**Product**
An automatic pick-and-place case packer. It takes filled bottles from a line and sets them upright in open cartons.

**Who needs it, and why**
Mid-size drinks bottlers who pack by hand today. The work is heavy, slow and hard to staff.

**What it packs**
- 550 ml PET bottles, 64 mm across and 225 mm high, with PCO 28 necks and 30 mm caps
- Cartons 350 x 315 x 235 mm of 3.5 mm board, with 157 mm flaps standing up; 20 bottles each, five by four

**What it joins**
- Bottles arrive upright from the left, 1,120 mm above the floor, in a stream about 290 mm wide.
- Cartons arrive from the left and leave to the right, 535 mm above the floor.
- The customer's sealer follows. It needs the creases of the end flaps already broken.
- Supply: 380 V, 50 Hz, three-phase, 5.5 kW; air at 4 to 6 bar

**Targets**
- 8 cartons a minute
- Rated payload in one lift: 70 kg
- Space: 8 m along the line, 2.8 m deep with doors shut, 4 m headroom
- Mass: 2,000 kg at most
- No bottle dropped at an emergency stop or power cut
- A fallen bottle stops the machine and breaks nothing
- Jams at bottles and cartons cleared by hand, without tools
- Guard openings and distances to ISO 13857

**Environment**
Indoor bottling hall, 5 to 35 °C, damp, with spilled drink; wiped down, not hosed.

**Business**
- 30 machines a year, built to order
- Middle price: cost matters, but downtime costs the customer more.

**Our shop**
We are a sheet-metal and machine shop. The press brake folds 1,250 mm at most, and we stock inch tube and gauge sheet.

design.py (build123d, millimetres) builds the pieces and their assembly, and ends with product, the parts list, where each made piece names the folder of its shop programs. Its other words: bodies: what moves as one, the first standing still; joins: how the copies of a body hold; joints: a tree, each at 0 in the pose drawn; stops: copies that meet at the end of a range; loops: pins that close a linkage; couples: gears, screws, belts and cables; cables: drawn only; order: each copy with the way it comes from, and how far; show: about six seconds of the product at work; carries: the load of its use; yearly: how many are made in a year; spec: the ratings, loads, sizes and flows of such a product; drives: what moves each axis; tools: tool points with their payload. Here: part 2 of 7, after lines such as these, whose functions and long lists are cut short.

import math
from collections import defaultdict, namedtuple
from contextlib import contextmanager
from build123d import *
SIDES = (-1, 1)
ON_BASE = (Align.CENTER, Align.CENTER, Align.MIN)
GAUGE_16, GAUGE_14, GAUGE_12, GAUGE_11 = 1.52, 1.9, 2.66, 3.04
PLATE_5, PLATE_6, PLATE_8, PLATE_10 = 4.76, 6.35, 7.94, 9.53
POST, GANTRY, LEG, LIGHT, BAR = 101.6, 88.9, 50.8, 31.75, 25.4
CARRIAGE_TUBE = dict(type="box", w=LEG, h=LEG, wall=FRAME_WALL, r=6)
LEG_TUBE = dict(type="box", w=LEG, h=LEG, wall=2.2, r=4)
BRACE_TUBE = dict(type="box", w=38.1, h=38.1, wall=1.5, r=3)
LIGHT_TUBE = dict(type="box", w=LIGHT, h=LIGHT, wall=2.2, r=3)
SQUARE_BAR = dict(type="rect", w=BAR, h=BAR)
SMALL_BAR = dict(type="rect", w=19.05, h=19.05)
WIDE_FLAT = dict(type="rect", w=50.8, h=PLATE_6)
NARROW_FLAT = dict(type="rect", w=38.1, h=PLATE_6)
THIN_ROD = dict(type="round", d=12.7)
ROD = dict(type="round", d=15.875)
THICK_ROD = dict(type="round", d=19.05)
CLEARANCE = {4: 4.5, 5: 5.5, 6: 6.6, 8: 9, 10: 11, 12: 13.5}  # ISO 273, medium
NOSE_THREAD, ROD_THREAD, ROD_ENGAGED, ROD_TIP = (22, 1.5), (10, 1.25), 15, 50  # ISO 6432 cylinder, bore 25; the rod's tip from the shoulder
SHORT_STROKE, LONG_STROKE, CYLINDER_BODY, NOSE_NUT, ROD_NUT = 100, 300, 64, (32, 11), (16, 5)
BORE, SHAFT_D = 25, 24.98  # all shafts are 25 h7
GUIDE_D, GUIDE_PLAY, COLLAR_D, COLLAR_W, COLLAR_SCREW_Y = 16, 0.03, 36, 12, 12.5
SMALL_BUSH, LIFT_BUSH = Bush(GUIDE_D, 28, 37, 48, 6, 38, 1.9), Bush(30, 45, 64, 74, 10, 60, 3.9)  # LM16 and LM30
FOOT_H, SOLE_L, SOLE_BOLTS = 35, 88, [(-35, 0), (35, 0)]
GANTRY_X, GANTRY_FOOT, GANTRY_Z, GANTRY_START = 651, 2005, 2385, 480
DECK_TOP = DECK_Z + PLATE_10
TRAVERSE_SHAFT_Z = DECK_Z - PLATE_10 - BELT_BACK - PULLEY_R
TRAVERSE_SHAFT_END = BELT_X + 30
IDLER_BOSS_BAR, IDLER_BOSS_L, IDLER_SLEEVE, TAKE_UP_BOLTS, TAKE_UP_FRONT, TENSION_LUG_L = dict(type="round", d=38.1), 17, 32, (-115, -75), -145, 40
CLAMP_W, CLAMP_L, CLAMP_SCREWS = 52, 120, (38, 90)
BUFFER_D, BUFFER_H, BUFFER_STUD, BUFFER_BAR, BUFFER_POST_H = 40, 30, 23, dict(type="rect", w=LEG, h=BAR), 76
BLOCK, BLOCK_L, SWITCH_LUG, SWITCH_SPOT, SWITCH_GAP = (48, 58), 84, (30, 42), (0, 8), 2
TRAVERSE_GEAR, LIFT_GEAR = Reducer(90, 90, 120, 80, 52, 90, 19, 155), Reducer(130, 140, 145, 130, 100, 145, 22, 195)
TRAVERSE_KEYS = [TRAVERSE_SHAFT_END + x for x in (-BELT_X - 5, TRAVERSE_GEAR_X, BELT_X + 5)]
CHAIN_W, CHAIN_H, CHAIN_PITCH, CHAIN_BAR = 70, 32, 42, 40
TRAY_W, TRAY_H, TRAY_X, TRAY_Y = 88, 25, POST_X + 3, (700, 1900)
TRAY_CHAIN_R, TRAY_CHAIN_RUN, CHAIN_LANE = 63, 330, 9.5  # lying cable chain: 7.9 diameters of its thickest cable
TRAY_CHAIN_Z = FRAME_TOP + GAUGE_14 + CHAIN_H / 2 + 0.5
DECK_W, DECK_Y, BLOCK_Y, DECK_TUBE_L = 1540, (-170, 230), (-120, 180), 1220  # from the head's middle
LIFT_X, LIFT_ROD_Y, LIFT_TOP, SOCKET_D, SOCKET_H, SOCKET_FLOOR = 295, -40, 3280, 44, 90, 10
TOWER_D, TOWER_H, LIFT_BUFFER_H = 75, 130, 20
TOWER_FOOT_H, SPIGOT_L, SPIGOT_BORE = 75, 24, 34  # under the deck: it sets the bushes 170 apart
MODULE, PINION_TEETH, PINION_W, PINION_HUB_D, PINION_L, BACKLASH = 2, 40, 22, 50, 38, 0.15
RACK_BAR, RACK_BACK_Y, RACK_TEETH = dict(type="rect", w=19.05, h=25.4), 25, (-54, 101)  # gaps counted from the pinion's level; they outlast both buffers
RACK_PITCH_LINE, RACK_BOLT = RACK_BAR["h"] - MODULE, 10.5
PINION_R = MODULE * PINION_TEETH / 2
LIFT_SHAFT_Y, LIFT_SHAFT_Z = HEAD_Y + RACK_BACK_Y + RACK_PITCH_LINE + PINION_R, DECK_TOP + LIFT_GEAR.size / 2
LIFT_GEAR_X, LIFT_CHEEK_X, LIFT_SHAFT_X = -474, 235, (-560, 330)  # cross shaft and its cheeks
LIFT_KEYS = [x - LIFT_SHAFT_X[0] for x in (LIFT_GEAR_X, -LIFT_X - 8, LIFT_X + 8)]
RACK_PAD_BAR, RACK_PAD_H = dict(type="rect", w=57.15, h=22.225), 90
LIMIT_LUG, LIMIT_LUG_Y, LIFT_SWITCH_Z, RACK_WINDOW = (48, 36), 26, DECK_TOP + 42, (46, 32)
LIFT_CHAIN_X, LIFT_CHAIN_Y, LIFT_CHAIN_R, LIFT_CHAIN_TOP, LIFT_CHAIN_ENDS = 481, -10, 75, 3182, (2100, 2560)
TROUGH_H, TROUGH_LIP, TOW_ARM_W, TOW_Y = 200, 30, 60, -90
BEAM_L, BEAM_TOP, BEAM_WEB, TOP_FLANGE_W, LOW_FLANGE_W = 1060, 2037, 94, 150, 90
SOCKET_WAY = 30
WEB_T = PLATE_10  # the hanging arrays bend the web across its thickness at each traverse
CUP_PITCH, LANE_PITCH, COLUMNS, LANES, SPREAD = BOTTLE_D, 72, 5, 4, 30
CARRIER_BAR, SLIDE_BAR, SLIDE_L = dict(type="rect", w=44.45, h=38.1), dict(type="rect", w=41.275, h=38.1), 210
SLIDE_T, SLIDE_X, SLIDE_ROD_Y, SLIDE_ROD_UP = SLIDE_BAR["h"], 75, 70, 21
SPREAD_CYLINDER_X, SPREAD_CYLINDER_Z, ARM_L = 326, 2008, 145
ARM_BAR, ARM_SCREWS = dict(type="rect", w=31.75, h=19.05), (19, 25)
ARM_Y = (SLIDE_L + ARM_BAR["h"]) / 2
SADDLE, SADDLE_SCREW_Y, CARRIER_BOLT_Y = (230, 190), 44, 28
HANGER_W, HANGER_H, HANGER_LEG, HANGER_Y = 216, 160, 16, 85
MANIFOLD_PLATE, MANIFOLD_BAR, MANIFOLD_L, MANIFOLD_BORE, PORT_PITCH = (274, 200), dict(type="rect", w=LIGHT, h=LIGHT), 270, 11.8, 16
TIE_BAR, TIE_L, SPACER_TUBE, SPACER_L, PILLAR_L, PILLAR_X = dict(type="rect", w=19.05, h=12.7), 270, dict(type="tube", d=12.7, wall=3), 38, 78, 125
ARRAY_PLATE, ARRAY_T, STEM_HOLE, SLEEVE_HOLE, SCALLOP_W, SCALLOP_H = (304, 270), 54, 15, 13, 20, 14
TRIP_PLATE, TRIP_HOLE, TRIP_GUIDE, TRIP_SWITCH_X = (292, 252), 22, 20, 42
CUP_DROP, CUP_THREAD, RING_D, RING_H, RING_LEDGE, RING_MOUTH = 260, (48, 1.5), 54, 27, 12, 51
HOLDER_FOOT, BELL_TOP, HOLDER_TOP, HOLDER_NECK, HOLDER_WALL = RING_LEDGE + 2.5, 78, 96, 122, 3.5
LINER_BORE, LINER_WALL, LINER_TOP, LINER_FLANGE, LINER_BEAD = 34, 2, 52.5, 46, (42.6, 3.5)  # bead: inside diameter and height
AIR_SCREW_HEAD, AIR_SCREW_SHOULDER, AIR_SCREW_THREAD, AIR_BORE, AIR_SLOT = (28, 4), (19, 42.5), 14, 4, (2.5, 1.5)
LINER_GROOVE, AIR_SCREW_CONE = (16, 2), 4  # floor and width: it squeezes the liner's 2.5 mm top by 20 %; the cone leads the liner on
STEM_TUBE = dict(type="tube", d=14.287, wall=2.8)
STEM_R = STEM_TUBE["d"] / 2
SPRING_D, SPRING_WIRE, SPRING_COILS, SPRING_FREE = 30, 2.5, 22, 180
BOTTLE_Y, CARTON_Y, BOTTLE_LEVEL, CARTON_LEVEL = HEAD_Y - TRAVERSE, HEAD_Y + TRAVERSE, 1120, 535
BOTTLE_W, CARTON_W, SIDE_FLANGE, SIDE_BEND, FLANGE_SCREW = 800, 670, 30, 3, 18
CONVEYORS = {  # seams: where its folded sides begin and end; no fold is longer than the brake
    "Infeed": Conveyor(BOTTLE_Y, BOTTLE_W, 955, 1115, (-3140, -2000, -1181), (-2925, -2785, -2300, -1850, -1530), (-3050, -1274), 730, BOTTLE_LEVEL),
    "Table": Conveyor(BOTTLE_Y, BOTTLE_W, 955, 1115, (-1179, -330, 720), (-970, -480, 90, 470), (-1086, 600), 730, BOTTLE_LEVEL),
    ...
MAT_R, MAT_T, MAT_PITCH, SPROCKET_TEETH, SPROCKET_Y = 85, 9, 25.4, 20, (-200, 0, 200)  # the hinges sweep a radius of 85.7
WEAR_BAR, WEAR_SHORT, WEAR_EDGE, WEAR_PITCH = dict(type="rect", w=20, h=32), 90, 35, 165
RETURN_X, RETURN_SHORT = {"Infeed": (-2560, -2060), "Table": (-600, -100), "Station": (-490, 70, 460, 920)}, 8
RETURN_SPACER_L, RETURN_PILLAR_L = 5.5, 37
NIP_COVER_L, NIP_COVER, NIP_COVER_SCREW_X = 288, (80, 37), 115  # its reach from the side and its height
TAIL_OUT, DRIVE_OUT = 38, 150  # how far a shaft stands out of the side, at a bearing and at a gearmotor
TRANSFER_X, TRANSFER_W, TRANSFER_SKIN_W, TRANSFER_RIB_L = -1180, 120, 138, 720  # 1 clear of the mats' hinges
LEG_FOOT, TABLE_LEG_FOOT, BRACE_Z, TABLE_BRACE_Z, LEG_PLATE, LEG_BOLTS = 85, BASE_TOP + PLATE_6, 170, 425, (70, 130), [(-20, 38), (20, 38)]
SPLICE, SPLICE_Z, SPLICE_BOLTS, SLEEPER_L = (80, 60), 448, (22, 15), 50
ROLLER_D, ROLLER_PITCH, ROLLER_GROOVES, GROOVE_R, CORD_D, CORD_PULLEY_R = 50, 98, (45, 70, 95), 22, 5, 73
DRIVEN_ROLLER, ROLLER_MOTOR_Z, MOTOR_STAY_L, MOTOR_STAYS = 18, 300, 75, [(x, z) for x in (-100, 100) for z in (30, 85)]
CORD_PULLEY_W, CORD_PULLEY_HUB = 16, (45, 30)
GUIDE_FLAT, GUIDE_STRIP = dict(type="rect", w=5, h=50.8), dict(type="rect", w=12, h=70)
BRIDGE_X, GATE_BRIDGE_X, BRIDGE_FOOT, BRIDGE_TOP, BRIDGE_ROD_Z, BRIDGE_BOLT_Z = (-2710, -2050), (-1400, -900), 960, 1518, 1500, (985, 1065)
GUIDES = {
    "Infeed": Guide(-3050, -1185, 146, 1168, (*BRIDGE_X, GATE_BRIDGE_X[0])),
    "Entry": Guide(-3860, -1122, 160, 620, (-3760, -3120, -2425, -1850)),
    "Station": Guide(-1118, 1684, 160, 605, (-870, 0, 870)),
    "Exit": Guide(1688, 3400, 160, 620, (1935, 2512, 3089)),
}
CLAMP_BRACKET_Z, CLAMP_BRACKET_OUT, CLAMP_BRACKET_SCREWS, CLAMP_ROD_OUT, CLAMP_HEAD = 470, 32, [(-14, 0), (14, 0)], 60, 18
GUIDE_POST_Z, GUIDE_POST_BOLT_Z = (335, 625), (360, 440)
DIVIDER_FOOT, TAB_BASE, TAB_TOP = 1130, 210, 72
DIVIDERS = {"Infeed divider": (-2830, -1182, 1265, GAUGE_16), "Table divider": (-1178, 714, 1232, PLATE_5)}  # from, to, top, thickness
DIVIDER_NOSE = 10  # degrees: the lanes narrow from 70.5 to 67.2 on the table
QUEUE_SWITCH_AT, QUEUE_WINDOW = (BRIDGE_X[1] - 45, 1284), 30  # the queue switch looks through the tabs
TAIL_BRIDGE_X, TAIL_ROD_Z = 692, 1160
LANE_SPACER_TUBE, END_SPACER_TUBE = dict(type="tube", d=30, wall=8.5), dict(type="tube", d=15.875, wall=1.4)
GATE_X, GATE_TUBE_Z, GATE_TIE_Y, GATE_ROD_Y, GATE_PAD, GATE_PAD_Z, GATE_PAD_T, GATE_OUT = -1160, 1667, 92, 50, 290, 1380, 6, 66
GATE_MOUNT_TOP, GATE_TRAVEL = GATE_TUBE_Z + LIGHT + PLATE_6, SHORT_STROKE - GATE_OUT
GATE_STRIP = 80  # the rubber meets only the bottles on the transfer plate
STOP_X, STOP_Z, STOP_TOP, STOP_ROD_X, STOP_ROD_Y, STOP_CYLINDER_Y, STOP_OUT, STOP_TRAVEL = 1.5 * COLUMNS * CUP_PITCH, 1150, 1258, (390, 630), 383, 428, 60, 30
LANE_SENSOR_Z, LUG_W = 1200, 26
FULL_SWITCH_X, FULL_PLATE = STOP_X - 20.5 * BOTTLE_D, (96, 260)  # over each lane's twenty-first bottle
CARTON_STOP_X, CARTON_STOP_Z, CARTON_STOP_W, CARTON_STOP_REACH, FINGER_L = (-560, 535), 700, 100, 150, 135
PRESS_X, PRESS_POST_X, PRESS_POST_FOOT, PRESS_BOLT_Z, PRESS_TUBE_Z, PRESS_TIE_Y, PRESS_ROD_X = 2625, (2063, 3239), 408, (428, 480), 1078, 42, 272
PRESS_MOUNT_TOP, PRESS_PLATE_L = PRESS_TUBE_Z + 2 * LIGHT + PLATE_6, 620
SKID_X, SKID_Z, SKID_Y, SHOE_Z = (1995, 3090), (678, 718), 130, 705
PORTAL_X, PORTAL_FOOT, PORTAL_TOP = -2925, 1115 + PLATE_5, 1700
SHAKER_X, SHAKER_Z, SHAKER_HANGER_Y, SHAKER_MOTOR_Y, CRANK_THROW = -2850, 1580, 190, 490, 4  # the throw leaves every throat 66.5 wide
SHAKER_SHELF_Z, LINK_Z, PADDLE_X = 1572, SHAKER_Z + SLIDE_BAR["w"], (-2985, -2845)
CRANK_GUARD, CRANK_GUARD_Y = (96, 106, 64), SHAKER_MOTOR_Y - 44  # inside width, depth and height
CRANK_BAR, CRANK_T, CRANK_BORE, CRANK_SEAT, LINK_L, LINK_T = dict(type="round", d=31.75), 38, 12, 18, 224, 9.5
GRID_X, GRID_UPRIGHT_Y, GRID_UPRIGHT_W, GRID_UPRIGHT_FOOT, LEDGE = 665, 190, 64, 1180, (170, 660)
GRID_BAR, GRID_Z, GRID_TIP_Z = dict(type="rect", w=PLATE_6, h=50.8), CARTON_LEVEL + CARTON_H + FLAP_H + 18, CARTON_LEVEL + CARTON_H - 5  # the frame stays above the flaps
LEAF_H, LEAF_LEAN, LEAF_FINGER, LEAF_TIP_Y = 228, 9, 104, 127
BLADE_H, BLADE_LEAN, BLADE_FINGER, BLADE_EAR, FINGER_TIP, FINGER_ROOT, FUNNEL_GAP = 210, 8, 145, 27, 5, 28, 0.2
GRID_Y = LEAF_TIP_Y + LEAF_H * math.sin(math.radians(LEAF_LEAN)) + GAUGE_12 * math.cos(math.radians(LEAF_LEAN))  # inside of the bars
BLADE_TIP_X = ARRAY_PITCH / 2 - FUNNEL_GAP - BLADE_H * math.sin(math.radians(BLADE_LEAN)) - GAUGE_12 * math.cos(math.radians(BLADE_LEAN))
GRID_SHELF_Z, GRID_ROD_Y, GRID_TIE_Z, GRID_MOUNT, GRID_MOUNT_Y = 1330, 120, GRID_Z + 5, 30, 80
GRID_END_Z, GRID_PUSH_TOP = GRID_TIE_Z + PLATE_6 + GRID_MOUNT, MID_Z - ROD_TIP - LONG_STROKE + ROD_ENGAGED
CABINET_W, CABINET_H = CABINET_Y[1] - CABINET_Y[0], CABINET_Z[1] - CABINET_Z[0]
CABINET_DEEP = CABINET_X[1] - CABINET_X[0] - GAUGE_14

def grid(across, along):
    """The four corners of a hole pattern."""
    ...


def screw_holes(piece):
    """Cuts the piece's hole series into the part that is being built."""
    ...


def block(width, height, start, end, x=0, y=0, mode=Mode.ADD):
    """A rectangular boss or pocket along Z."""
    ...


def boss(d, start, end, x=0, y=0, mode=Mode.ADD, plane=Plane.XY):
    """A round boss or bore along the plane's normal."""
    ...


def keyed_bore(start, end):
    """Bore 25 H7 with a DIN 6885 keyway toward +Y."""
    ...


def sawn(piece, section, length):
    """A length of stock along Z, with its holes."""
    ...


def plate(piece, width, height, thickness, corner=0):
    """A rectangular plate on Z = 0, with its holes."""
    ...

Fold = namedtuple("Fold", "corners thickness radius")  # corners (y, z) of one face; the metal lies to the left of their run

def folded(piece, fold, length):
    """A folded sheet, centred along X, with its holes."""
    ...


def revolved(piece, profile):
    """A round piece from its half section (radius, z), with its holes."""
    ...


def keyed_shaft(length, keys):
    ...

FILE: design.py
def make_take_up_plate():
    """Carries the idler; a screw pushes it back along its slots to tighten the belt."""
    level = GANTRY_Z + GANTRY / 2 - TRAVERSE_SHAFT_Z
    with BuildPart() as slide:
        with BuildSketch() as outline:
            Polygon((TAKE_UP_FRONT, level - 28), (28, level - 28), (28, 26), (-28, 26), (-70, level + 28), (TAKE_UP_FRONT, level + 28), align=None)
            fillet(outline.vertices(), 6)
            with Locations([(x, level) for x in TAKE_UP_BOLTS]):
                SlotOverall(28, CLEARANCE[10], mode=Mode.SUBTRACT)
        extrude(amount=PLATE_10)
        screw_holes("Take up plate")
    return slide.part


def make_idler_boss():
    return sawn("Idler boss", IDLER_BOSS_BAR, IDLER_BOSS_L)


def make_tension_lug():
    return sawn("Tension lug", SMALL_BAR, TENSION_LUG_L)


def make_buffer_post():
    return sawn("Buffer post", BUFFER_BAR, BUFFER_POST_H)


# ================================================================ Carriage and lift
TROUGH_FOLD = Fold([(-TRAY_W / 2, TROUGH_LIP), (-TRAY_W / 2, 0), (TRAY_W / 2, 0), (TRAY_W / 2, TROUGH_LIP)], 3.42, 4)
TOW_DROP = DECK_TOP - (TRAY_CHAIN_Z + 2 * TRAY_CHAIN_R + CHAIN_H / 2)
TOW_FOLD = Fold([(-70, -TOW_DROP), (0, -TOW_DROP), (0, GAUGE_11), (-60, GAUGE_11)], GAUGE_11, 4)
TOWER_PROFILE = [(LIFT_BUSH.d / 2 + 1, 0), (TOWER_D / 2 - 1, 0), (TOWER_D / 2, 1), (TOWER_D / 2, TOWER_H - 1), (TOWER_D / 2 - 1, TOWER_H), (LIFT_BUSH.d / 2 + 1, TOWER_H),
                 (LIFT_BUSH.d / 2, TOWER_H - 1), (LIFT_BUSH.d / 2, 1)]
SPIGOT_R, SPIGOT_TOP, BUSH_SEAT = LIFT_BUSH.d / 2 - 0.02, TOWER_FOOT_H + SPIGOT_L, LIFT_BUSH.length - LIFT_BUSH.flange_t + 2
TOWER_FOOT_PROFILE = [*TOWER_PROFILE[:3], (TOWER_D / 2, TOWER_FOOT_H), (SPIGOT_R, TOWER_FOOT_H), (SPIGOT_R, SPIGOT_TOP - 1), (SPIGOT_R - 1, SPIGOT_TOP), (SPIGOT_BORE / 2, SPIGOT_TOP),
                      (SPIGOT_BORE / 2, BUSH_SEAT), (LIFT_BUSH.d / 2, BUSH_SEAT), TOWER_PROFILE[-1]]
SOCKET_PROFILE = [(CLEARANCE[12] / 2, 0), (SOCKET_D / 2 - 1, 0), (SOCKET_D / 2, 1), (SOCKET_D / 2, SOCKET_H - 3), (SOCKET_D / 2 - 3, SOCKET_H), (LIFT_BUSH.bore / 2 + 1, SOCKET_H),
                  (LIFT_BUSH.bore / 2, SOCKET_H - 1), (LIFT_BUSH.bore / 2, SOCKET_FLOOR), (CLEARANCE[12] / 2, SOCKET_FLOOR)]
PINION_PROFILE = [(BORE / 2 + 0.5, 0), (PINION_R + MODULE, 0), (PINION_R + MODULE, PINION_W), (PINION_HUB_D / 2, PINION_W), (PINION_HUB_D / 2, PINION_L - 1), (PINION_HUB_D / 2 - 1, PINION_L),
                  (BORE / 2 + 0.5, PINION_L), (BORE / 2, PINION_L - 0.5), (BORE / 2, 0.5)]
PRESSURE_ANGLE = math.radians(20)


def make_carriage_deck():
    with BuildPart() as deck:
        with BuildSketch():
            with Locations((0, sum(DECK_Y) / 2)):
                RectangleRounded(DECK_W, DECK_Y[1] - DECK_Y[0], 15)
                RectangleRounded(380, 240, 30, mode=Mode.SUBTRACT)
            with Locations([(side * LIFT_X, LIFT_ROD_Y) for side in SIDES]):
                Circle(LIFT_BUSH.d / 2 + 0.25, mode=Mode.SUBTRACT)
            with Locations([(side * LIFT_X, RACK_BACK_Y + 14) for side in SIDES]):
                RectangleRounded(*RACK_WINDOW, 3, mode=Mode.SUBTRACT)
            with Locations((LIFT_CHAIN_X, LIFT_CHAIN_Y + LIFT_CHAIN_R - 10)):
                RectangleRounded(CHAIN_W + 3, 2 * LIFT_CHAIN_R + CHAIN_H + 26, 2, mode=Mode.SUBTRACT)
        extrude(amount=PLATE_10)
        screw_holes("Carriage deck")
    return deck.part


def make_carriage_tube():
    return sawn("Carriage tube", CARRIAGE_TUBE, DECK_TUBE_L)


def make_lift_cheek():
    """The shaft drops in at the back of the slot, and moves forward into mesh."""
    with BuildPart() as cheek:
        with BuildSketch() as outline:
            Polygon((-70, -LIFT_GEAR.size / 2), (70, -LIFT_GEAR.size / 2), (70, 36), (-70, 36), align=None)
            fillet(outline.vertices().group_by(Axis.Y)[-1], 15)
            with Locations((5, 25)):
                RectangleRounded(42, 82, 12, mode=Mode.SUBTRACT)
        extrude(amount=PLATE_10)
        screw_holes("Lift cheek")
    return cheek.part


def make_switch_lug():
    return plate("Switch lug", *SWITCH_LUG, PLATE_5)


def make_chain_trough():
    return folded("Chain trough", TROUGH_FOLD, TROUGH_H)


def make_tow_arm():
    return folded("Tow arm", TOW_FOLD, TOW_ARM_W)


def make_belt_pad():
    return plate("Belt pad", CLAMP_W + 6, CLAMP_L, PLATE_10, corner=4)


def make_bush_tower():
    return revolved("Bush tower", TOWER_PROFILE)


def make_tower_foot():
    """Holds the lower bush; its spigot passes through the deck into the tower's bore."""
    return revolved("Tower foot", TOWER_FOOT_PROFILE)


def make_rod_socket():
    return revolved("Rod socket", SOCKET_PROFILE)


def make_rack_pad():
    return sawn("Rack pad", RACK_PAD_BAR, RACK_PAD_H)


def make_rack():
    """Teeth toward +Y; a gap lies level with the pinion's axis."""
    pitch_line = RACK_PITCH_LINE - RACK_BAR["h"] / 2
    flank = [(pitch_line + rise, math.pi * MODULE / 4 + rise * math.tan(PRESSURE_ANGLE)) for rise in (-1.25 * MODULE, 1.1 * MODULE)]
    with BuildPart() as rack:
        Box(RACK_BAR["w"], RACK_BAR["h"], LIFT_TOP - BEAM_TOP, align=ON_BASE)
        with BuildSketch(Plane.YZ):
            with Locations([(0, LIFT_SHAFT_Z - BEAM_TOP + k * math.pi * MODULE) for k in range(RACK_TEETH[0], RACK_TEETH[1] + 1)]):
                Polygon(*[(y, -z) for y, z in flank], *flank[::-1], align=None)
        extrude(amount=RACK_BAR["w"], both=True, mode=Mode.SUBTRACT)
        screw_holes("Rack")
    return rack.part


def make_pinion():
    """Involute teeth; a tooth stands on +X."""
    base, root = PINION_R * math.cos(PRESSURE_ANGLE), PINION_R - 1.25 * MODULE

    def flank(r):
        pressure = math.acos(min(base / r, 1))
        half_gap = (math.pi * MODULE / 2 + BACKLASH) / (2 * PINION_R) + math.tan(pressure) - pressure - math.tan(PRESSURE_ANGLE) + PRESSURE_ANGLE
        return r * math.cos(half_gap), r * math.sin(half_gap)

    upper = [flank(r) for r in (root, PINION_R, PINION_R + 1.1 * MODULE)]
    lower = [(x, -y) for x, y in upper]
    with BuildSketch() as gap:
        with BuildLine():
            ThreePointArc(*lower)
            Line(lower[2], upper[2])
            ThreePointArc(*upper[::-1])
            Line(upper[0], lower[0])
        make_face()
    with BuildPart() as pinion:
        add(revolved("Pinion", PINION_PROFILE))
        with BuildSketch():
            with PolarLocations(0, PINION_TEETH, start_angle=180 / PINION_TEETH):
                add(gap.sketch)
        extrude(amount=PINION_W, mode=Mode.SUBTRACT)
        keyed_bore(0, PINION_L)
    return pinion.part


def make_lift_shaft():
    return keyed_shaft(LIFT_SHAFT_X[1] - LIFT_SHAFT_X[0], LIFT_KEYS)


def make_traverse_shaft():
    return keyed_shaft(2 * TRAVERSE_SHAFT_END, TRAVERSE_KEYS)


def make_rod_tie():
    """Ties the tops of a rod and its rack, and lands on the buffer if the head overruns."""
    reach = RACK_BACK_Y + RACK_BOLT - LIFT_ROD_Y
    with BuildPart() as tie:
        with BuildSketch():
            Circle(26)
            SlotCenterPoint((0, reach / 2), (0, reach), 32)
        extrude(amount=PLATE_10)
        screw_holes("Rod tie")
    return tie.part


def make_limit_lug():
    return plate("Limit lug", *LIMIT_LUG, GAUGE_11, corner=3)


# ================================================================ Head
CHAIN_FOOT_FOLD = Fold([(-45, 0), (0, 0), (0, 130)], GAUGE_11, 4)
BEAD_Z = RING_LEDGE - LINER_BEAD[1]
BEAD_FLANK = [(LINER_BEAD[0] / 2, BEAD_Z), (LINER_BEAD[0] / 2 - 0.1, RING_LEDGE)]
RING_PROFILE = [(RING_MOUTH / 2, 0), (RING_D / 2 - 0.3, 0), (RING_D / 2, RING_H), (CUP_THREAD[0] / 2, RING_H), (CUP_THREAD[0] / 2, RING_LEDGE), (LINER_FLANGE / 2 + 0.1, RING_LEDGE),
                (LINER_FLANGE / 2, BEAD_Z), *BEAD_FLANK, (LINER_BORE / 2 + 0.5, RING_LEDGE), (LINER_BORE / 2 + 0.6, RING_LEDGE - 1.5)]
HOLDER_PROFILE = [(CUP_THREAD[0] / 2 - HOLDER_WALL + 0.3, HOLDER_FOOT), (CUP_THREAD[0] / 2, HOLDER_FOOT), (CUP_THREAD[0] / 2, RING_H), (22.8, BELL_TOP), (16, HOLDER_TOP), (10.5, HOLDER_TOP),
                  (10, HOLDER_NECK), (STEM_R + 0.4, HOLDER_NECK), (STEM_R + 0.15, HOLDER_TOP), (5.2, HOLDER_TOP), (5.3, HOLDER_TOP - HOLDER_WALL), (13.8, HOLDER_TOP - HOLDER_WALL), (19.5, BELL_TOP - 1)]
LINER_INSIDE = [*BEAD_FLANK, (LINER_BORE / 2, RING_LEDGE), (LINER_BORE / 2 - 0.3, LINER_TOP - 5), (AIR_SCREW_HEAD[0] / 2 + 0.3, LINER_TOP - 2.5), (LINER_GROOVE[0] / 2, LINER_TOP - 2.5)]
LINER_PROFILE = [LINER_INSIDE[0], (LINER_FLANGE / 2, BEAD_Z), (LINER_FLANGE / 2 - 0.1, HOLDER_FOOT + 0.4), (LINER_BORE / 2 + LINER_WALL, HOLDER_FOOT + 0.4),
                 (LINER_BORE / 2 + LINER_WALL - 0.3, LINER_TOP - 3.5), (AIR_SCREW_HEAD[0] / 2 + 1.2, LINER_TOP), (LINER_GROOVE[0] / 2, LINER_TOP), *LINER_INSIDE[:0:-1]]
AIR_SCREW_FOOT = -AIR_SCREW_SHOULDER[1] - AIR_SCREW_HEAD[1]
AIR_SCREW_PROFILE = [(0, AIR_SCREW_FOOT), (AIR_SCREW_HEAD[0] / 2, AIR_SCREW_FOOT), (AIR_SCREW_HEAD[0] / 2, -AIR_SCREW_SHOULDER[1]), (LINER_GROOVE[0] / 2, -AIR_SCREW_SHOULDER[1]),
                     (LINER_GROOVE[0] / 2, LINER_GROOVE[1] - AIR_SCREW_SHOULDER[1]), (AIR_SCREW_SHOULDER[0] / 2, LINER_GROOVE[1] - AIR_SCREW_SHOULDER[1]),
                     (AIR_SCREW_SHOULDER[0] / 2, -AIR_SCREW_CONE), (LINER_GROOVE[0] / 2, 0), (ROD_THREAD[0] / 2, 0),
                     (ROD_THREAD[0] / 2, AIR_SCREW_THREAD - 1), (ROD_THREAD[0] / 2 - 1, AIR_SCREW_THREAD), (0, AIR_SCREW_THREAD)]
AIR_BORE_END, AIR_PORT_Z, AIR_PORT_D = -10, -7.5, 3


def make_beam_top_flange():
    return plate("Beam top flange", BEAM_L, TOP_FLANGE_W, PLATE_8, corner=5)


def make_beam_web():
    return plate("Beam web", BEAM_L, BEAM_WEB, WEB_T)


def make_beam_bottom_flange():
    """Notched, so that a socket reaches the bolts of the rods and racks from below."""
    with BuildPart() as flange:
        add(plate("Beam bottom flange", BEAM_L, LOW_FLANGE_W, PLATE_6, corner=5))
        with BuildSketch():
            with Locations([(side * LIFT_X, y + math.copysign(SOCKET_WAY / 2, y)) for side in SIDES for y in (LIFT_ROD_Y, RACK_BACK_Y + RACK_BOLT)]):
                SlotCenterToCenter(SOCKET_WAY, SOCKET_WAY, rotation=90)
        extrude(amount=PLATE_6, mode=Mode.SUBTRACT)
    return flange.part


def make_cylinder_rib():
    """Stiffens the beam, and reaches out to hold a spread cylinder by its nose."""
    with BuildPart() as rib:
        with BuildSketch():
            Polygon((WEB_T / 2, -BEAM_WEB), (LOW_FLANGE_W / 2, -BEAM_WEB), (ARM_Y + 22, -42), (ARM_Y + 22, 0), (WEB_T / 2, 0), align=None)
        extrude(amount=PLATE_10)
        screw_holes("Cylinder rib")
    return rib.part


def rod_block(piece, bar, bore):
    """A block across both spread rods, which run along Z; its seat is Y = 0."""
    with BuildPart() as body:
        Box(SLIDE_L, bar["w"], bar["h"], align=(Align.CENTER, Align.MIN, Align.CENTER))
        with Locations([(side * SLIDE_ROD_Y, SLIDE_ROD_UP, bar["h"] / 2) for side in SIDES]):
            CounterSinkHole(bore / 2, bore / 2 + 0.5, counter_sink_angle=90)
        screw_holes(piece)
    return body.part


def make_rod_carrier():
    return rod_block("Rod carrier", CARRIER_BAR, GUIDE_D)


def make_slide_block():
    return rod_block("Slide block", SLIDE_BAR, SMALL_BUSH.d)


def make_spread_arm():
    return sawn("Spread arm", ARM_BAR, ARM_L)


def make_saddle_plate():
    return plate("Saddle plate", *SADDLE, PLATE_10, corner=6)


def make_hanger():
    """An arch with gusseted corners; two ears stand it off the saddle."""
    inner = HANGER_W / 2 - HANGER_LEG
    half = [(inner - 30, HANGER_H - 50), (inner, HANGER_H - 85), (inner, 0), (HANGER_W / 2, 0), (HANGER_W / 2, HANGER_H), (inner - 10, HANGER_H), (inner - 20, HANGER_H - 22)]
    with BuildPart() as hanger:
        with BuildSketch():
            Polygon(*half, *[(-x, y) for x, y in half[::-1]], align=None)
            with Locations([(side * (inner - 5), HANGER_H - 45) for side in SIDES]):
                Circle(8, mode=Mode.SUBTRACT)
        extrude(amount=PLATE_10)
        screw_holes("Hanger")
    return hanger.part


def make_manifold_plate():
    return plate("Manifold plate", *MANIFOLD_PLATE, PLATE_6, corner=6)


def make_manifold():
    return sawn("Manifold", MANIFOLD_BAR, MANIFOLD_L)


def make_tie_spacer():
    return sawn("Tie spacer", SPACER_TUBE, SPACER_L)


def make_array_sleeve():
    return sawn("Array sleeve", SPACER_TUBE, ARRAY_T)


def make_tie_bar():
    return sawn("Tie bar", TIE_BAR, TIE_L)


def make_array_pillar():
    return sawn("Array pillar", ROD, PILLAR_L)


def make_array_plate():
    """Guides twenty stems; scalloped between the columns."""
    with BuildPart() as guide:
        Box(*ARRAY_PLATE, ARRAY_T, align=ON_BASE)
        with Locations((0, 0, ARRAY_T)):
            with GridLocations(CUP_PITCH, LANE_PITCH, COLUMNS, LANES):
                Hole(STEM_HOLE / 2)
        with GridLocations(CUP_PITCH, 0, COLUMNS - 1, 1):
            Box(SCALLOP_W, ARRAY_PLATE[1], SCALLOP_H, align=ON_BASE, mode=Mode.SUBTRACT)
        screw_holes("Array plate")
    return guide.part


def make_trip_plate():
    """Lies on the washers of all twenty stems: any stem that rides up lifts it toward the array's switch."""
    with BuildPart() as trip:
        with BuildSketch():
            RectangleRounded(*TRIP_PLATE, 8)
            with GridLocations(CUP_PITCH, LANE_PITCH, COLUMNS, LANES):
                Circle(TRIP_HOLE / 2, mode=Mode.SUBTRACT)
            with Locations(grid(2 * PILLAR_X, 2 * LANE_PITCH)):
                Circle(TRIP_GUIDE / 2, mode=Mode.SUBTRACT)
        extrude(amount=GAUGE_14)
    return trip.part


def make_cup_holder():
    return revolved("Cup holder", HOLDER_PROFILE)


def make_cup_ring():
    """A quarter turn past first touch squeezes the liner's flange by 14 % and shuts its bead in; the cone gathers a cap from 10 aside."""
    return revolved("Cup ring", RING_PROFILE)


def make_cup_liner():
    """Air between holder and liner presses it onto the bottle's neck."""
    return revolved("Cup liner", LINER_PROFILE)


def make_air_screw():
    """Clamps the holder to the stem, seals the liner's top in its groove, and lets the air out above it. Its head backs the liner just over the cap."""
    with BuildPart() as screw:
        add(revolved("Air screw", AIR_SCREW_PROFILE))
        boss(AIR_BORE, AIR_BORE_END, AIR_SCREW_THREAD, mode=Mode.SUBTRACT)
        boss(AIR_PORT_D, -AIR_SCREW_SHOULDER[0] / 2, AIR_SCREW_SHOULDER[0] / 2, y=AIR_PORT_Z, plane=Plane.XZ, mode=Mode.SUBTRACT)
        block(AIR_SCREW_HEAD[0], AIR_SLOT[0], AIR_SCREW_FOOT, AIR_SCREW_FOOT + AIR_SLOT[1], mode=Mode.SUBTRACT)
    return screw.part


def make_cup_stem():
    return sawn("Cup stem", STEM_TUBE, CUP_DROP + ARRAY_T - HOLDER_TOP)


def make_cup_spring():
    return sawn("Cup spring", dict(type="tube", d=SPRING_D, wall=SPRING_WIRE), CUP_DROP - HOLDER_TOP)


def make_chain_foot():
    return folded("Chain foot", CHAIN_FOOT_FOLD, CHAIN_W)


# ================================================================ Conveyors
CRANK_GUARD_FOLD = Fold([(-19, 0), (0, 0), (0, CRANK_GUARD[2]), CRANK_GUARD[1:]], GAUGE_16, 2)
RETURN_FOLD = Fold([(36, -9), (20, 0), (-20, 0), (-36, -9)], GAUGE_12, SIDE_BEND)
NIP_COVER_FOLD = Fold([(8, 0), (SIDE_FLANGE + 2, 0), (SIDE_FLANGE + 2, NIP_COVER[1]), NIP_COVER], GAUGE_14, 2)
CORD_PULLEY_PROFILE = [(BORE / 2 + 0.5, 0), (CORD_PULLEY_R - 0.5, 0), (CORD_PULLEY_R, 0.5), (CORD_PULLEY_R, CORD_PULLEY_W), (CORD_PULLEY_HUB[0] / 2, CORD_PULLEY_W),
                       (CORD_PULLEY_HUB[0] / 2, CORD_PULLEY_HUB[1] - 1), (CORD_PULLEY_HUB[0] / 2 - 1, CORD_PULLEY_HUB[1]), (BORE / 2 + 0.5, CORD_PULLEY_HUB[1]), (BORE / 2, CORD_PULLEY_HUB[1] - 0.5), (BORE / 2, 0.5)]


def side_fold(line):
    """A channel beside a mat, an angle beside rollers; the flanges point inward."""
    height = CONVEYORS[line].high - CONVEYORS[line].low
    corners = [(SIDE_FLANGE, height), (0, height), (0, 0), (SIDE_FLANGE, 0)]
    return Fold(corners if CONVEYORS[line].mat else corners[1:], GAUGE_12, SIDE_BEND)


def side_name(line, side, section):
    return f"{line} {'front' if side < 0 else 'rear'} side {'ABC'[section]}"


def conveyor_side(line, side, section):
    seams = CONVEYORS[line].seams
    return folded(side_name(line, side, section), side_fold(line), seams[section + 1] - seams[section])


def drive_keys(line):
    """Keyways from the shaft's front end: gearmotor, sprockets and, on the carton line, the cord pulley."""
    keys = [DRIVE_OUT / 2, *[DRIVE_OUT + CONVEYORS[line].width / 2 + y for y in SPROCKET_Y]]
    return sorted(keys + [DRIVE_OUT + GAUGE_12 + ROLLER_GROOVES[0] + 7] * (line == "Station"))


def wear_length(line):
    tail, drive = CONVEYORS[line].shafts
    return drive - tail - 2 * WEAR_SHORT


def wear_lines(line):
    """Where the strips lie, from the conveyor's middle."""
    bed = CONVEYORS[line].mat - 2 * WEAR_EDGE
    bays = math.ceil(bed / WEAR_PITCH)
    return [bed * (k / bays - 0.5) for k in range(bays + 1)]


def mat_links(line):
    """The fewest whole links that close round both shafts."""
    tail, drive = CONVEYORS[line].shafts
    return math.ceil(2 * (drive - tail) / MAT_PITCH) + SPROCKET_TEETH


def guide_length(line):
    return GUIDES[line].end - GUIDES[line].start


def guide_back(line):
    """From the conveyor's middle to the back of a guide rail."""
    return GUIDES[line].half_lane + GUIDE_STRIP["w"] + GUIDE_FLAT["w"]


def stay_length(line):
    return CONVEYORS[line].width / 2 - guide_back(line)


def make_infeed_front_side_a():
    return conveyor_side("Infeed", -1, 0)


def make_infeed_front_side_b():
    return conveyor_side("Infeed", -1, 1)


def make_infeed_rear_side_a():
    return conveyor_side("Infeed", 1, 0)


def make_infeed_rear_side_b():
    return conveyor_side("Infeed", 1, 1)


def make_table_front_side_a():
    return conveyor_side("Table", -1, 0)


def make_table_front_side_b():
    return conveyor_side("Table", -1, 1)


def make_table_rear_side_a():
    return conveyor_side("Table", 1, 0)


def make_table_rear_side_b():
    return conveyor_side("Table", 1, 1)


def make_station_front_side_a():
    return conveyor_side("Station", -1, 0)


def make_station_front_side_b():
    return conveyor_side("Station", -1, 1)


def make_station_front_side_c():
    return conveyor_side("Station", -1, 2)


def make_station_rear_side_a():
    return conveyor_side("Station", 1, 0)


def make_station_rear_side_b():
    return conveyor_side("Station", 1, 1)


def make_station_rear_side_c():
    return conveyor_side("Station", 1, 2)


def make_entry_front_side_a():
    return conveyor_side("Entry", -1, 0)


def make_entry_front_side_b():
    return conveyor_side("Entry", -1, 1)


def make_entry_front_side_c():
    return conveyor_side("Entry", -1, 2)


def make_entry_rear_side_a():
    return conveyor_side("Entry", 1, 0)


def make_entry_rear_side_b():
    return conveyor_side("Entry", 1, 1)


def make_entry_rear_side_c():
    return conveyor_side("Entry", 1, 2)


def make_exit_front_side_a():
    return conveyor_side("Exit", -1, 0)


def make_exit_front_side_b():
    return conveyor_side("Exit", -1, 1)


def make_exit_rear_side_a():
    return conveyor_side("Exit", 1, 0)


def make_exit_rear_side_b():
    return conveyor_side("Exit", 1, 1)


def make_bottle_cross_bar():
    return sawn("Bottle cross bar", SQUARE_BAR, BOTTLE_W - 2 * GAUGE_12)


def make_carton_cross_bar():
    return sawn("Carton cross bar", SQUARE_BAR, CARTON_W - 2 * GAUGE_12)


def make_infeed_wear_strip():
    return sawn("Infeed wear strip", WEAR_BAR, wear_length("Infeed"))


def make_table_wear_strip():
    return sawn("Table wear strip", WEAR_BAR, wear_length("Table"))


def make_station_wear_strip():
    return sawn("Station wear strip", WEAR_BAR, wear_length("Station"))


def make_bottle_return_shoe():
    return folded("Bottle return shoe", RETURN_FOLD, BOTTLE_W - 2 * RETURN_SHORT)


def make_carton_return_shoe():
    return folded("Carton return shoe", RETURN_FOLD, CARTON_W - 2 * RETURN_SHORT)


def make_return_spacer():
    return sawn("Return spacer", SPACER_TUBE, RETURN_SPACER_L)


def make_return_pillar():
    return sawn("Return pillar", THIN_ROD, RETURN_PILLAR_L)


def make_nip_cover():
    """Shuts the slot beside the station's mat, over the cord pulley and the sprockets."""
    return folded("Nip cover", NIP_COVER_FOLD, NIP_COVER_L)


def make_bottle_drive_shaft():
    return keyed_shaft(DRIVE_OUT + BOTTLE_W + TAIL_OUT, drive_keys("Table"))


def make_bottle_tail_shaft():
    return keyed_shaft(BOTTLE_W + 2 * TAIL_OUT, [])


def make_carton_drive_shaft():
    return keyed_shaft(DRIVE_OUT + CARTON_W + TAIL_OUT, drive_keys("Station"))


def make_carton_tail_shaft():
    return keyed_shaft(CARTON_W + 2 * TAIL_OUT, [])


def make_cord_pulley():
    with BuildPart() as pulley:
        add(revolved("Cord pulley", CORD_PULLEY_PROFILE))
        with Locations((0, 0, CORD_PULLEY_W / 2)):
            Torus(CORD_PULLEY_R + 0.5, CORD_D / 2 + 0.5, mode=Mode.SUBTRACT)
        keyed_bore(0, CORD_PULLEY_HUB[1])
    return pulley.part


def make_infeed_leg():
    return sawn("Infeed leg", LEG_TUBE, CONVEYORS["Infeed"].low - LEG_FOOT)


def make_table_leg():
    return sawn("Table leg", LEG_TUBE, CONVEYORS["Table"].low - TABLE_LEG_FOOT)


def make_roller_leg():
    return sawn("Roller leg", LEG_TUBE, CONVEYORS["Entry"].low - LEG_FOOT)


def make_bottle_brace():
    return sawn("Bottle brace", BRACE_TUBE, BOTTLE_W + 2 * PLATE_5)


def make_carton_brace():
    return sawn("Carton brace", BRACE_TUBE, CARTON_W + 2 * PLATE_5)


def make_leg_plate():
    return plate("Leg plate", *LEG_PLATE, PLATE_5, corner=5)


def make_leg_sole():
    return plate("Leg sole", LEG, LEG, PLATE_6, corner=4)


def make_table_sole():
    return plate("Table sole", SOLE_L, LEG, PLATE_6, corner=4)


def make_leg_cap():
    return plate("Leg cap", LEG, LEG, GAUGE_14, corner=4)


def make_splice_plate():
    return plate("Splice plate", *SPLICE, PLATE_5, corner=5)


def make_transfer_plate():
    return plate("Transfer plate", TRANSFER_W, BOTTLE_W, GAUGE_11, corner=3)


def make_transfer_skin():
    return plate("Transfer skin", TRANSFER_SKIN_W, BOTTLE_W, GAUGE_16, corner=3)


def make_transfer_rib():
    return sawn("Transfer rib", NARROW_FLAT, TRANSFER_RIB_L)


def make_motor_guard():
    return plate("Motor guard", 240, 160, PLATE_5, corner=8)


def make_motor_plate():
    with BuildPart() as mount:
        with BuildSketch() as outline:
            Polygon((-55, -60), (55, -60), (118, 15), (118, 102), (-118, 102), (-118, 15), align=None)
            fillet(outline.vertices(), 10)
            Circle(18, mode=Mode.SUBTRACT)
        extrude(amount=PLATE_5)
        screw_holes("Motor plate")
    return mount.part


def make_motor_stay():
    return sawn("Motor stay", THICK_ROD, MOTOR_STAY_L)


def make_infeed_guide_flat():
    return sawn("Infeed guide flat", GUIDE_FLAT, guide_length("Infeed"))


def make_entry_guide_flat():
    return sawn("Entry guide flat", GUIDE_FLAT, guide_length("Entry"))


def make_station_guide_flat():
    return sawn("Station guide flat", GUIDE_FLAT, guide_length("Station"))


def make_exit_guide_flat():
    return sawn("Exit guide flat", GUIDE_FLAT, guide_length("Exit"))


def make_infeed_guide_strip():
    return sawn("Infeed guide strip", GUIDE_STRIP, guide_length("Infeed"))


def make_entry_guide_strip():
    return sawn("Entry guide strip", GUIDE_STRIP, guide_length("Entry"))


def make_station_guide_strip():
    return sawn("Station guide strip", GUIDE_STRIP, guide_length("Station"))


def make_exit_guide_strip():
    return sawn("Exit guide strip", GUIDE_STRIP, guide_length("Exit"))


def make_infeed_stay():
    return sawn("Infeed stay", THIN_ROD, stay_length("Infeed"))


def make_station_stay():
    return sawn("Station stay", THIN_ROD, stay_length("Station"))


def make_sliding_stay():
    return sawn("Sliding stay", THIN_ROD, stay_length("Entry") + CLAMP_ROD_OUT)


def make_guide_post():
    return sawn("Guide post", NARROW_FLAT, GUIDE_POST_Z[1] - GUIDE_POST_Z[0])

# ================================================================ Lanes, gate and stops
CARTON_STOP_FOLD = Fold([(CARTON_STOP_REACH, -25), (CARTON_STOP_REACH, 50), (-PLATE_5, 50), (-PLATE_5, GUIDE_POST_Z[0] - CARTON_STOP_Z)], PLATE_5, 6)
FENDER_X, FENDER_POST_X, FENDER_Z, FENDER_POST_TOP = (-860, 180), (-295, 162), 1140, 1185


def divider(piece, tabs, rods=(), windows=()):
    """A lane wall that hangs by tall tabs from the bridges' rods."""
    start, end, top, thickness = DIVIDERS[piece]
    with BuildPart() as wall:
        with BuildSketch():
            Rectangle(end - start, top - DIVIDER_FOOT, align=Align.MIN)
            with Locations([(x - start, top - DIVIDER_FOOT) for x in tabs]):
                Polygon((-TAB_BASE / 2, 0), (TAB_BASE / 2, 0), (TAB_TOP / 2, BRIDGE_TOP - top), (-TAB_TOP / 2, BRIDGE_TOP - top), align=None)
            with Locations([(x - start, z - DIVIDER_FOOT) for x, z in [*[(x, BRIDGE_ROD_Z) for x in tabs], *rods]]):
                Circle(THIN_ROD["d"] / 2 + 0.15, mode=Mode.SUBTRACT)
        extrude(amount=thickness)
        for x, z in windows:
            boss(QUEUE_WINDOW, 0, thickness, x - start, z - DIVIDER_FOOT, Mode.SUBTRACT)
    return wall.part


def make_infeed_divider():
    return divider("Infeed divider", (*BRIDGE_X, GATE_BRIDGE_X[0]), windows=[QUEUE_SWITCH_AT])


def table_divider_blank():
    return divider("Table divider", GATE_BRIDGE_X[1:], [(TAIL_BRIDGE_X, TAIL_ROD_Z)])


def make_table_divider():
    """Stiff enough to place the pattern; its nose is bevelled to the infeed divider's thickness."""
    step = (PLATE_5 - GAUGE_16) / 2
    run = step / math.tan(math.radians(DIVIDER_NOSE))
    with BuildPart() as wall:
        add(table_divider_blank())
        with BuildSketch(Plane.XZ):
            Polygon((0, 0), (run, 0), (0, step), align=None)
            Polygon((0, PLATE_5), (0, PLATE_5 - step), (run, PLATE_5), align=None)
        extrude(amount=DIVIDER_FOOT - BRIDGE_TOP, mode=Mode.SUBTRACT)
    return wall.part


def make_table_stay():
    """Backs an outer divider against the queue's side pressure."""
    return sawn("Table stay", THIN_ROD, (BOTTLE_W - LANES * LANE_PITCH - PLATE_5) / 2)


def make_bridge_post():
    return sawn("Bridge post", WIDE_FLAT, BRIDGE_TOP - BRIDGE_FOOT)


def make_gate_post():
    return sawn("Gate post", WIDE_FLAT, GATE_TUBE_Z - BRIDGE_FOOT)


def make_tail_post():
    return sawn("Tail post", WIDE_FLAT, TAIL_ROD_Z + 18 - BRIDGE_FOOT)


def make_bridge_rod():
    return sawn("Bridge rod", THIN_ROD, BOTTLE_W)


def make_lane_spacer():
    return sawn("Lane spacer", LANE_SPACER_TUBE, LANE_PITCH - GAUGE_16)


def make_end_spacer():
    return sawn("End spacer", END_SPACER_TUBE, (BOTTLE_W - LANES * LANE_PITCH - GAUGE_16) / 2)


def make_table_lane_spacer():
    return sawn("Table lane spacer", LANE_SPACER_TUBE, LANE_PITCH - PLATE_5)


def make_table_end_spacer():
    return sawn("Table end spacer", END_SPACER_TUBE, (BOTTLE_W - LANES * LANE_PITCH - PLATE_5) / 2)


def make_lane_switch_plate():
    return plate("Lane switch plate", *FULL_PLATE, GAUGE_11, corner=5)


def make_fender_post():
    return sawn("Fender post", NARROW_FLAT, FENDER_POST_TOP - BRIDGE_FOOT)


def make_fender():
    return sawn("Fender", ROD, FENDER_X[1] - FENDER_X[0])


def make_sensor_tab():
    return plate("Sensor tab", 80, 150, GAUGE_11, corner=8)


def make_gate_cross_tube():
    return sawn("Gate cross tube", LIGHT_TUBE, BOTTLE_W + 4 * PLATE_6)


def make_gate_tie_tube():
    return sawn("Gate tie tube", LIGHT_TUBE, GATE_BRIDGE_X[1] - GATE_BRIDGE_X[0] - LIGHT)


def make_gate_mount():
    return plate("Gate mount", 90, 2 * GATE_TIE_Y + 16, PLATE_6, corner=5)


def make_gate_plate():
    return plate("Gate plate", GATE_PAD, GATE_PAD, PLATE_5, corner=12)


def make_gate_pad():
    return plate("Gate pad", GATE_STRIP, GATE_PAD, GATE_PAD_T, corner=12)


def make_gate_push_rod():
    return sawn("Gate push rod", THICK_ROD, GATE_MOUNT_TOP - ROD_TIP - GATE_OUT + ROD_ENGAGED - GATE_PAD_Z - PLATE_5)


def make_gate_yoke():
    """Ties the guide rods' tops round the cylinder."""
    with BuildPart() as yoke:
        with BuildSketch():
            SlotCenterToCenter(2 * GATE_ROD_Y, 30, rotation=90)
            Circle(32)
            Circle(20, mode=Mode.SUBTRACT)
        extrude(amount=PLATE_5)
        screw_holes("Gate yoke")
    return yoke.part


def make_end_stop():
    """A comb over the dividers; it backs off to take the line's pressure from the pattern."""
    foot = BOTTLE_LEVEL + 3 - STOP_Z
    with BuildPart() as comb:
        with BuildSketch():
            with Locations((0, foot)):
                RectangleRounded(2 * STOP_CYLINDER_Y + 36, -2 * foot, 5, align=(Align.CENTER, Align.MIN))
                RectangleRounded(2 * STOP_ROD_Y + SMALL_BUSH.flange, STOP_TOP - STOP_Z - foot, 5, align=(Align.CENTER, Align.MIN))
                with GridLocations(LANE_PITCH, 0, LANES + 1, 1):
                    Rectangle(PLATE_5 + 4, 2 * (DIVIDERS["Table divider"][2] + 2 - STOP_Z - foot), mode=Mode.SUBTRACT)
        extrude(amount=PLATE_6)
        screw_holes("End stop")
    return comb.part


def make_stop_spine():
    return sawn("Stop spine", SMALL_BAR, 2 * STOP_ROD_Y)


def stop_lug(piece, cylinder):
    """Stands on the table's side and holds one end of a guide rod."""
    with BuildPart() as lug:
        with BuildSketch():
            with Locations((0, CONVEYORS["Table"].high - STOP_Z)):
                Rectangle(LUG_W, 55, align=(Align.CENTER, Align.MIN))
            if cylinder:
                SlotCenterPoint(((STOP_ROD_Y - STOP_CYLINDER_Y) * 0.65, 0), (STOP_ROD_Y - STOP_CYLINDER_Y, 0), 38)
        extrude(amount=PLATE_6)
        screw_holes(piece)
    return lug.part


def make_rod_lug():
    return stop_lug("Rod lug", cylinder=False)


def make_cylinder_lug():
    return stop_lug("Cylinder lug", cylinder=True)


def make_carton_stop_bracket():
    return folded("Carton stop bracket", CARTON_STOP_FOLD, CARTON_STOP_W)


def make_stop_finger():
    return sawn("Stop finger", THICK_ROD, FINGER_L)


def make_grid_bar():
    return sawn("Grid bar", GRID_BAR, 2 * GRID_X + GRID_UPRIGHT_W)


def funnel_side(edge, pitch, fingers):
    """A plate with pointed fingers below it; edge: the corners of one end, from the fingers' roots upward."""
    root = edge[0][1]
    with BuildPart() as side:
        with BuildSketch() as outline:
            Polygon(*edge, *[(-x, y) for x, y in edge[::-1]], align=None)
            with GridLocations(pitch, 0, fingers, 1):
                Polygon((-FINGER_TIP / 2, 0), (FINGER_TIP / 2, 0), (FINGER_ROOT / 2, root), (-FINGER_ROOT / 2, root), align=None)
            fillet(outline.vertices().group_by(Axis.Y)[0], 2)
        extrude(amount=GAUGE_12)
    return side.part


def make_grid_leaf():
    """Lifts a long flap upright; its ends follow the blades."""
    flare = math.cos(math.radians(LEAF_LEAN)) * math.tan(math.radians(BLADE_LEAN))
    return funnel_side([(BLADE_TIP_X - FUNNEL_GAP + flare * y, y) for y in (LEAF_FINGER, LEAF_H)], CUP_PITCH, COLUMNS - 1)


def make_grid_blade():
    """Lifts an end flap upright; its ends follow the leaves, and its ears reach the bars above the flaps."""
    flare, ear = math.cos(math.radians(BLADE_LEAN)) * math.tan(math.radians(LEAF_LEAN)), BLADE_H - BLADE_EAR
    return funnel_side([*[(LEAF_TIP_Y + GAUGE_12 + flare * y, y) for y in (BLADE_FINGER, ear)], (GRID_Y, ear), (GRID_Y, BLADE_H)], LANE_PITCH, LANES - 1)


def make_grid_tie():
    return plate("Grid tie", GRID_UPRIGHT_W, 2 * GRID_Y, PLATE_6)


def make_grid_end():
    return plate("Grid end", GRID_UPRIGHT_W, 2 * (GRID_ROD_Y + GUIDE_D), PLATE_6, corner=3)


def make_grid_push_rod():
    return sawn("Grid push rod", THICK_ROD, GRID_PUSH_TOP - GRID_END_Z - PLATE_6)


def make_press_post():
    return sawn("Press post", NARROW_FLAT, PRESS_TUBE_Z - PRESS_POST_FOOT)


def make_press_cross_tube():
    return sawn("Press cross tube", LIGHT_TUBE, CARTON_W + 4 * PLATE_6)


def make_press_tie_tube():
    return sawn("Press tie tube", LIGHT_TUBE, PRESS_POST_X[1] - PRESS_POST_X[0] + LIGHT)


def make_press_mount():
    return plate("Press mount", PRESS_PLATE_L, 2 * PRESS_TIE_Y + 16, PLATE_6, corner=5)


def make_press_shoe():
    return plate("Press shoe", PRESS_PLATE_L, 2 * SKID_Y, GAUGE_11)


def make_press_push_rod():
    return sawn("Press push rod", THICK_ROD, PRESS_MOUNT_TOP - ROD_TIP - LONG_STROKE + ROD_ENGAGED - SHOE_Z - GAUGE_11)


def make_press_skid():
    """Its raised nose lays the end flaps down as a carton runs under it."""
    length, height = SKID_X[1] - SKID_X[0], SKID_Z[1] - SKID_Z[0]
    with BuildPart() as skid:
        with BuildSketch() as outline:
            Polygon((40, 0), (length, 0), (length, height), (150, height), (0, 115), (0, height), align=None)
            fillet(outline.vertices(), 5)
        extrude(amount=GAUGE_11)
    return skid.part

# ================================================================ Lane shaker
def make_portal_post():
    return sawn("Portal post", LEG_TUBE, PORTAL_TOP - PORTAL_FOOT)


def make_portal_beam():
    return sawn("Portal beam", LEG_TUBE, BOTTLE_W + 2 * (LEG - SIDE_FLANGE))


def make_portal_foot():
    return plate("Portal foot", 120, LEG + 8, PLATE_5, corner=5)


def make_shaker_hanger():
    """Holds the ends of both rods; the link passes through its window."""
    top, beam = PORTAL_TOP - SHAKER_Z, PORTAL_X - SHAKER_X
    with BuildPart() as hanger:
        with BuildSketch():
            Polygon((beam - 22, -15), (90, -15), (90, 70), (beam + 22, top), (beam - 22, top), align=None)
            with Locations((0, LINK_Z + 3 - SHAKER_Z)):
                RectangleRounded(64, 30, 6, mode=Mode.SUBTRACT)
        extrude(amount=PLATE_6)
        screw_holes("Shaker hanger")
    return hanger.part


def make_shaker_shelf():
    return plate("Shaker shelf", 100, 2 * (BOTTLE_Y - SHAKER_HANGER_Y - PLATE_6 - SHAKER_MOTOR_Y), PLATE_6)


def make_shaker_block():
    return rod_block("Shaker block", SLIDE_BAR, SMALL_BUSH.d)


def make_crank():
    return sawn("Crank", CRANK_BAR, CRANK_T)


def make_crank_guard():
    return folded("Crank guard", CRANK_GUARD_FOLD, CRANK_GUARD[0])


def make_crank_guard_side():
    return plate("Crank guard side", CRANK_GUARD[1] + GAUGE_16, CRANK_GUARD[2] + GAUGE_16, GAUGE_16)


def make_shaker_link():
    with BuildPart() as link:
        with BuildSketch():
            SlotCenterToCenter(LINK_L, 22)
            with GridLocations(LINK_L, 0, 2, 1):
                Circle(4.1, mode=Mode.SUBTRACT)
        extrude(amount=LINK_T)
    return link.part


def make_paddle_plate():
    return plate("Paddle plate", 2 * (SHAKER_X - PADDLE_X[0]) - 70, 2 * LANE_PITCH + 20, PLATE_5, corner=6)


def make_paddle():
    width, height = PADDLE_X[1] - PADDLE_X[0], SHAKER_Z - PLATE_5 - DIVIDER_FOOT
    with BuildPart() as paddle:
        with BuildSketch():
            Polygon((0, 0), (width, 0), (width, 135), (70, 260), (70, height), (10, height), (10, 260), (0, 135), align=None)
        extrude(amount=PLATE_5)
    return paddle.part

# ================================================================ Cabinet
CABINET_FOLD = Fold([(CABINET_DEEP, CABINET_H / 2), (0, CABINET_H / 2), (0, -CABINET_H / 2), (CABINET_DEEP, -CABINET_H / 2)], GAUGE_14, 2)
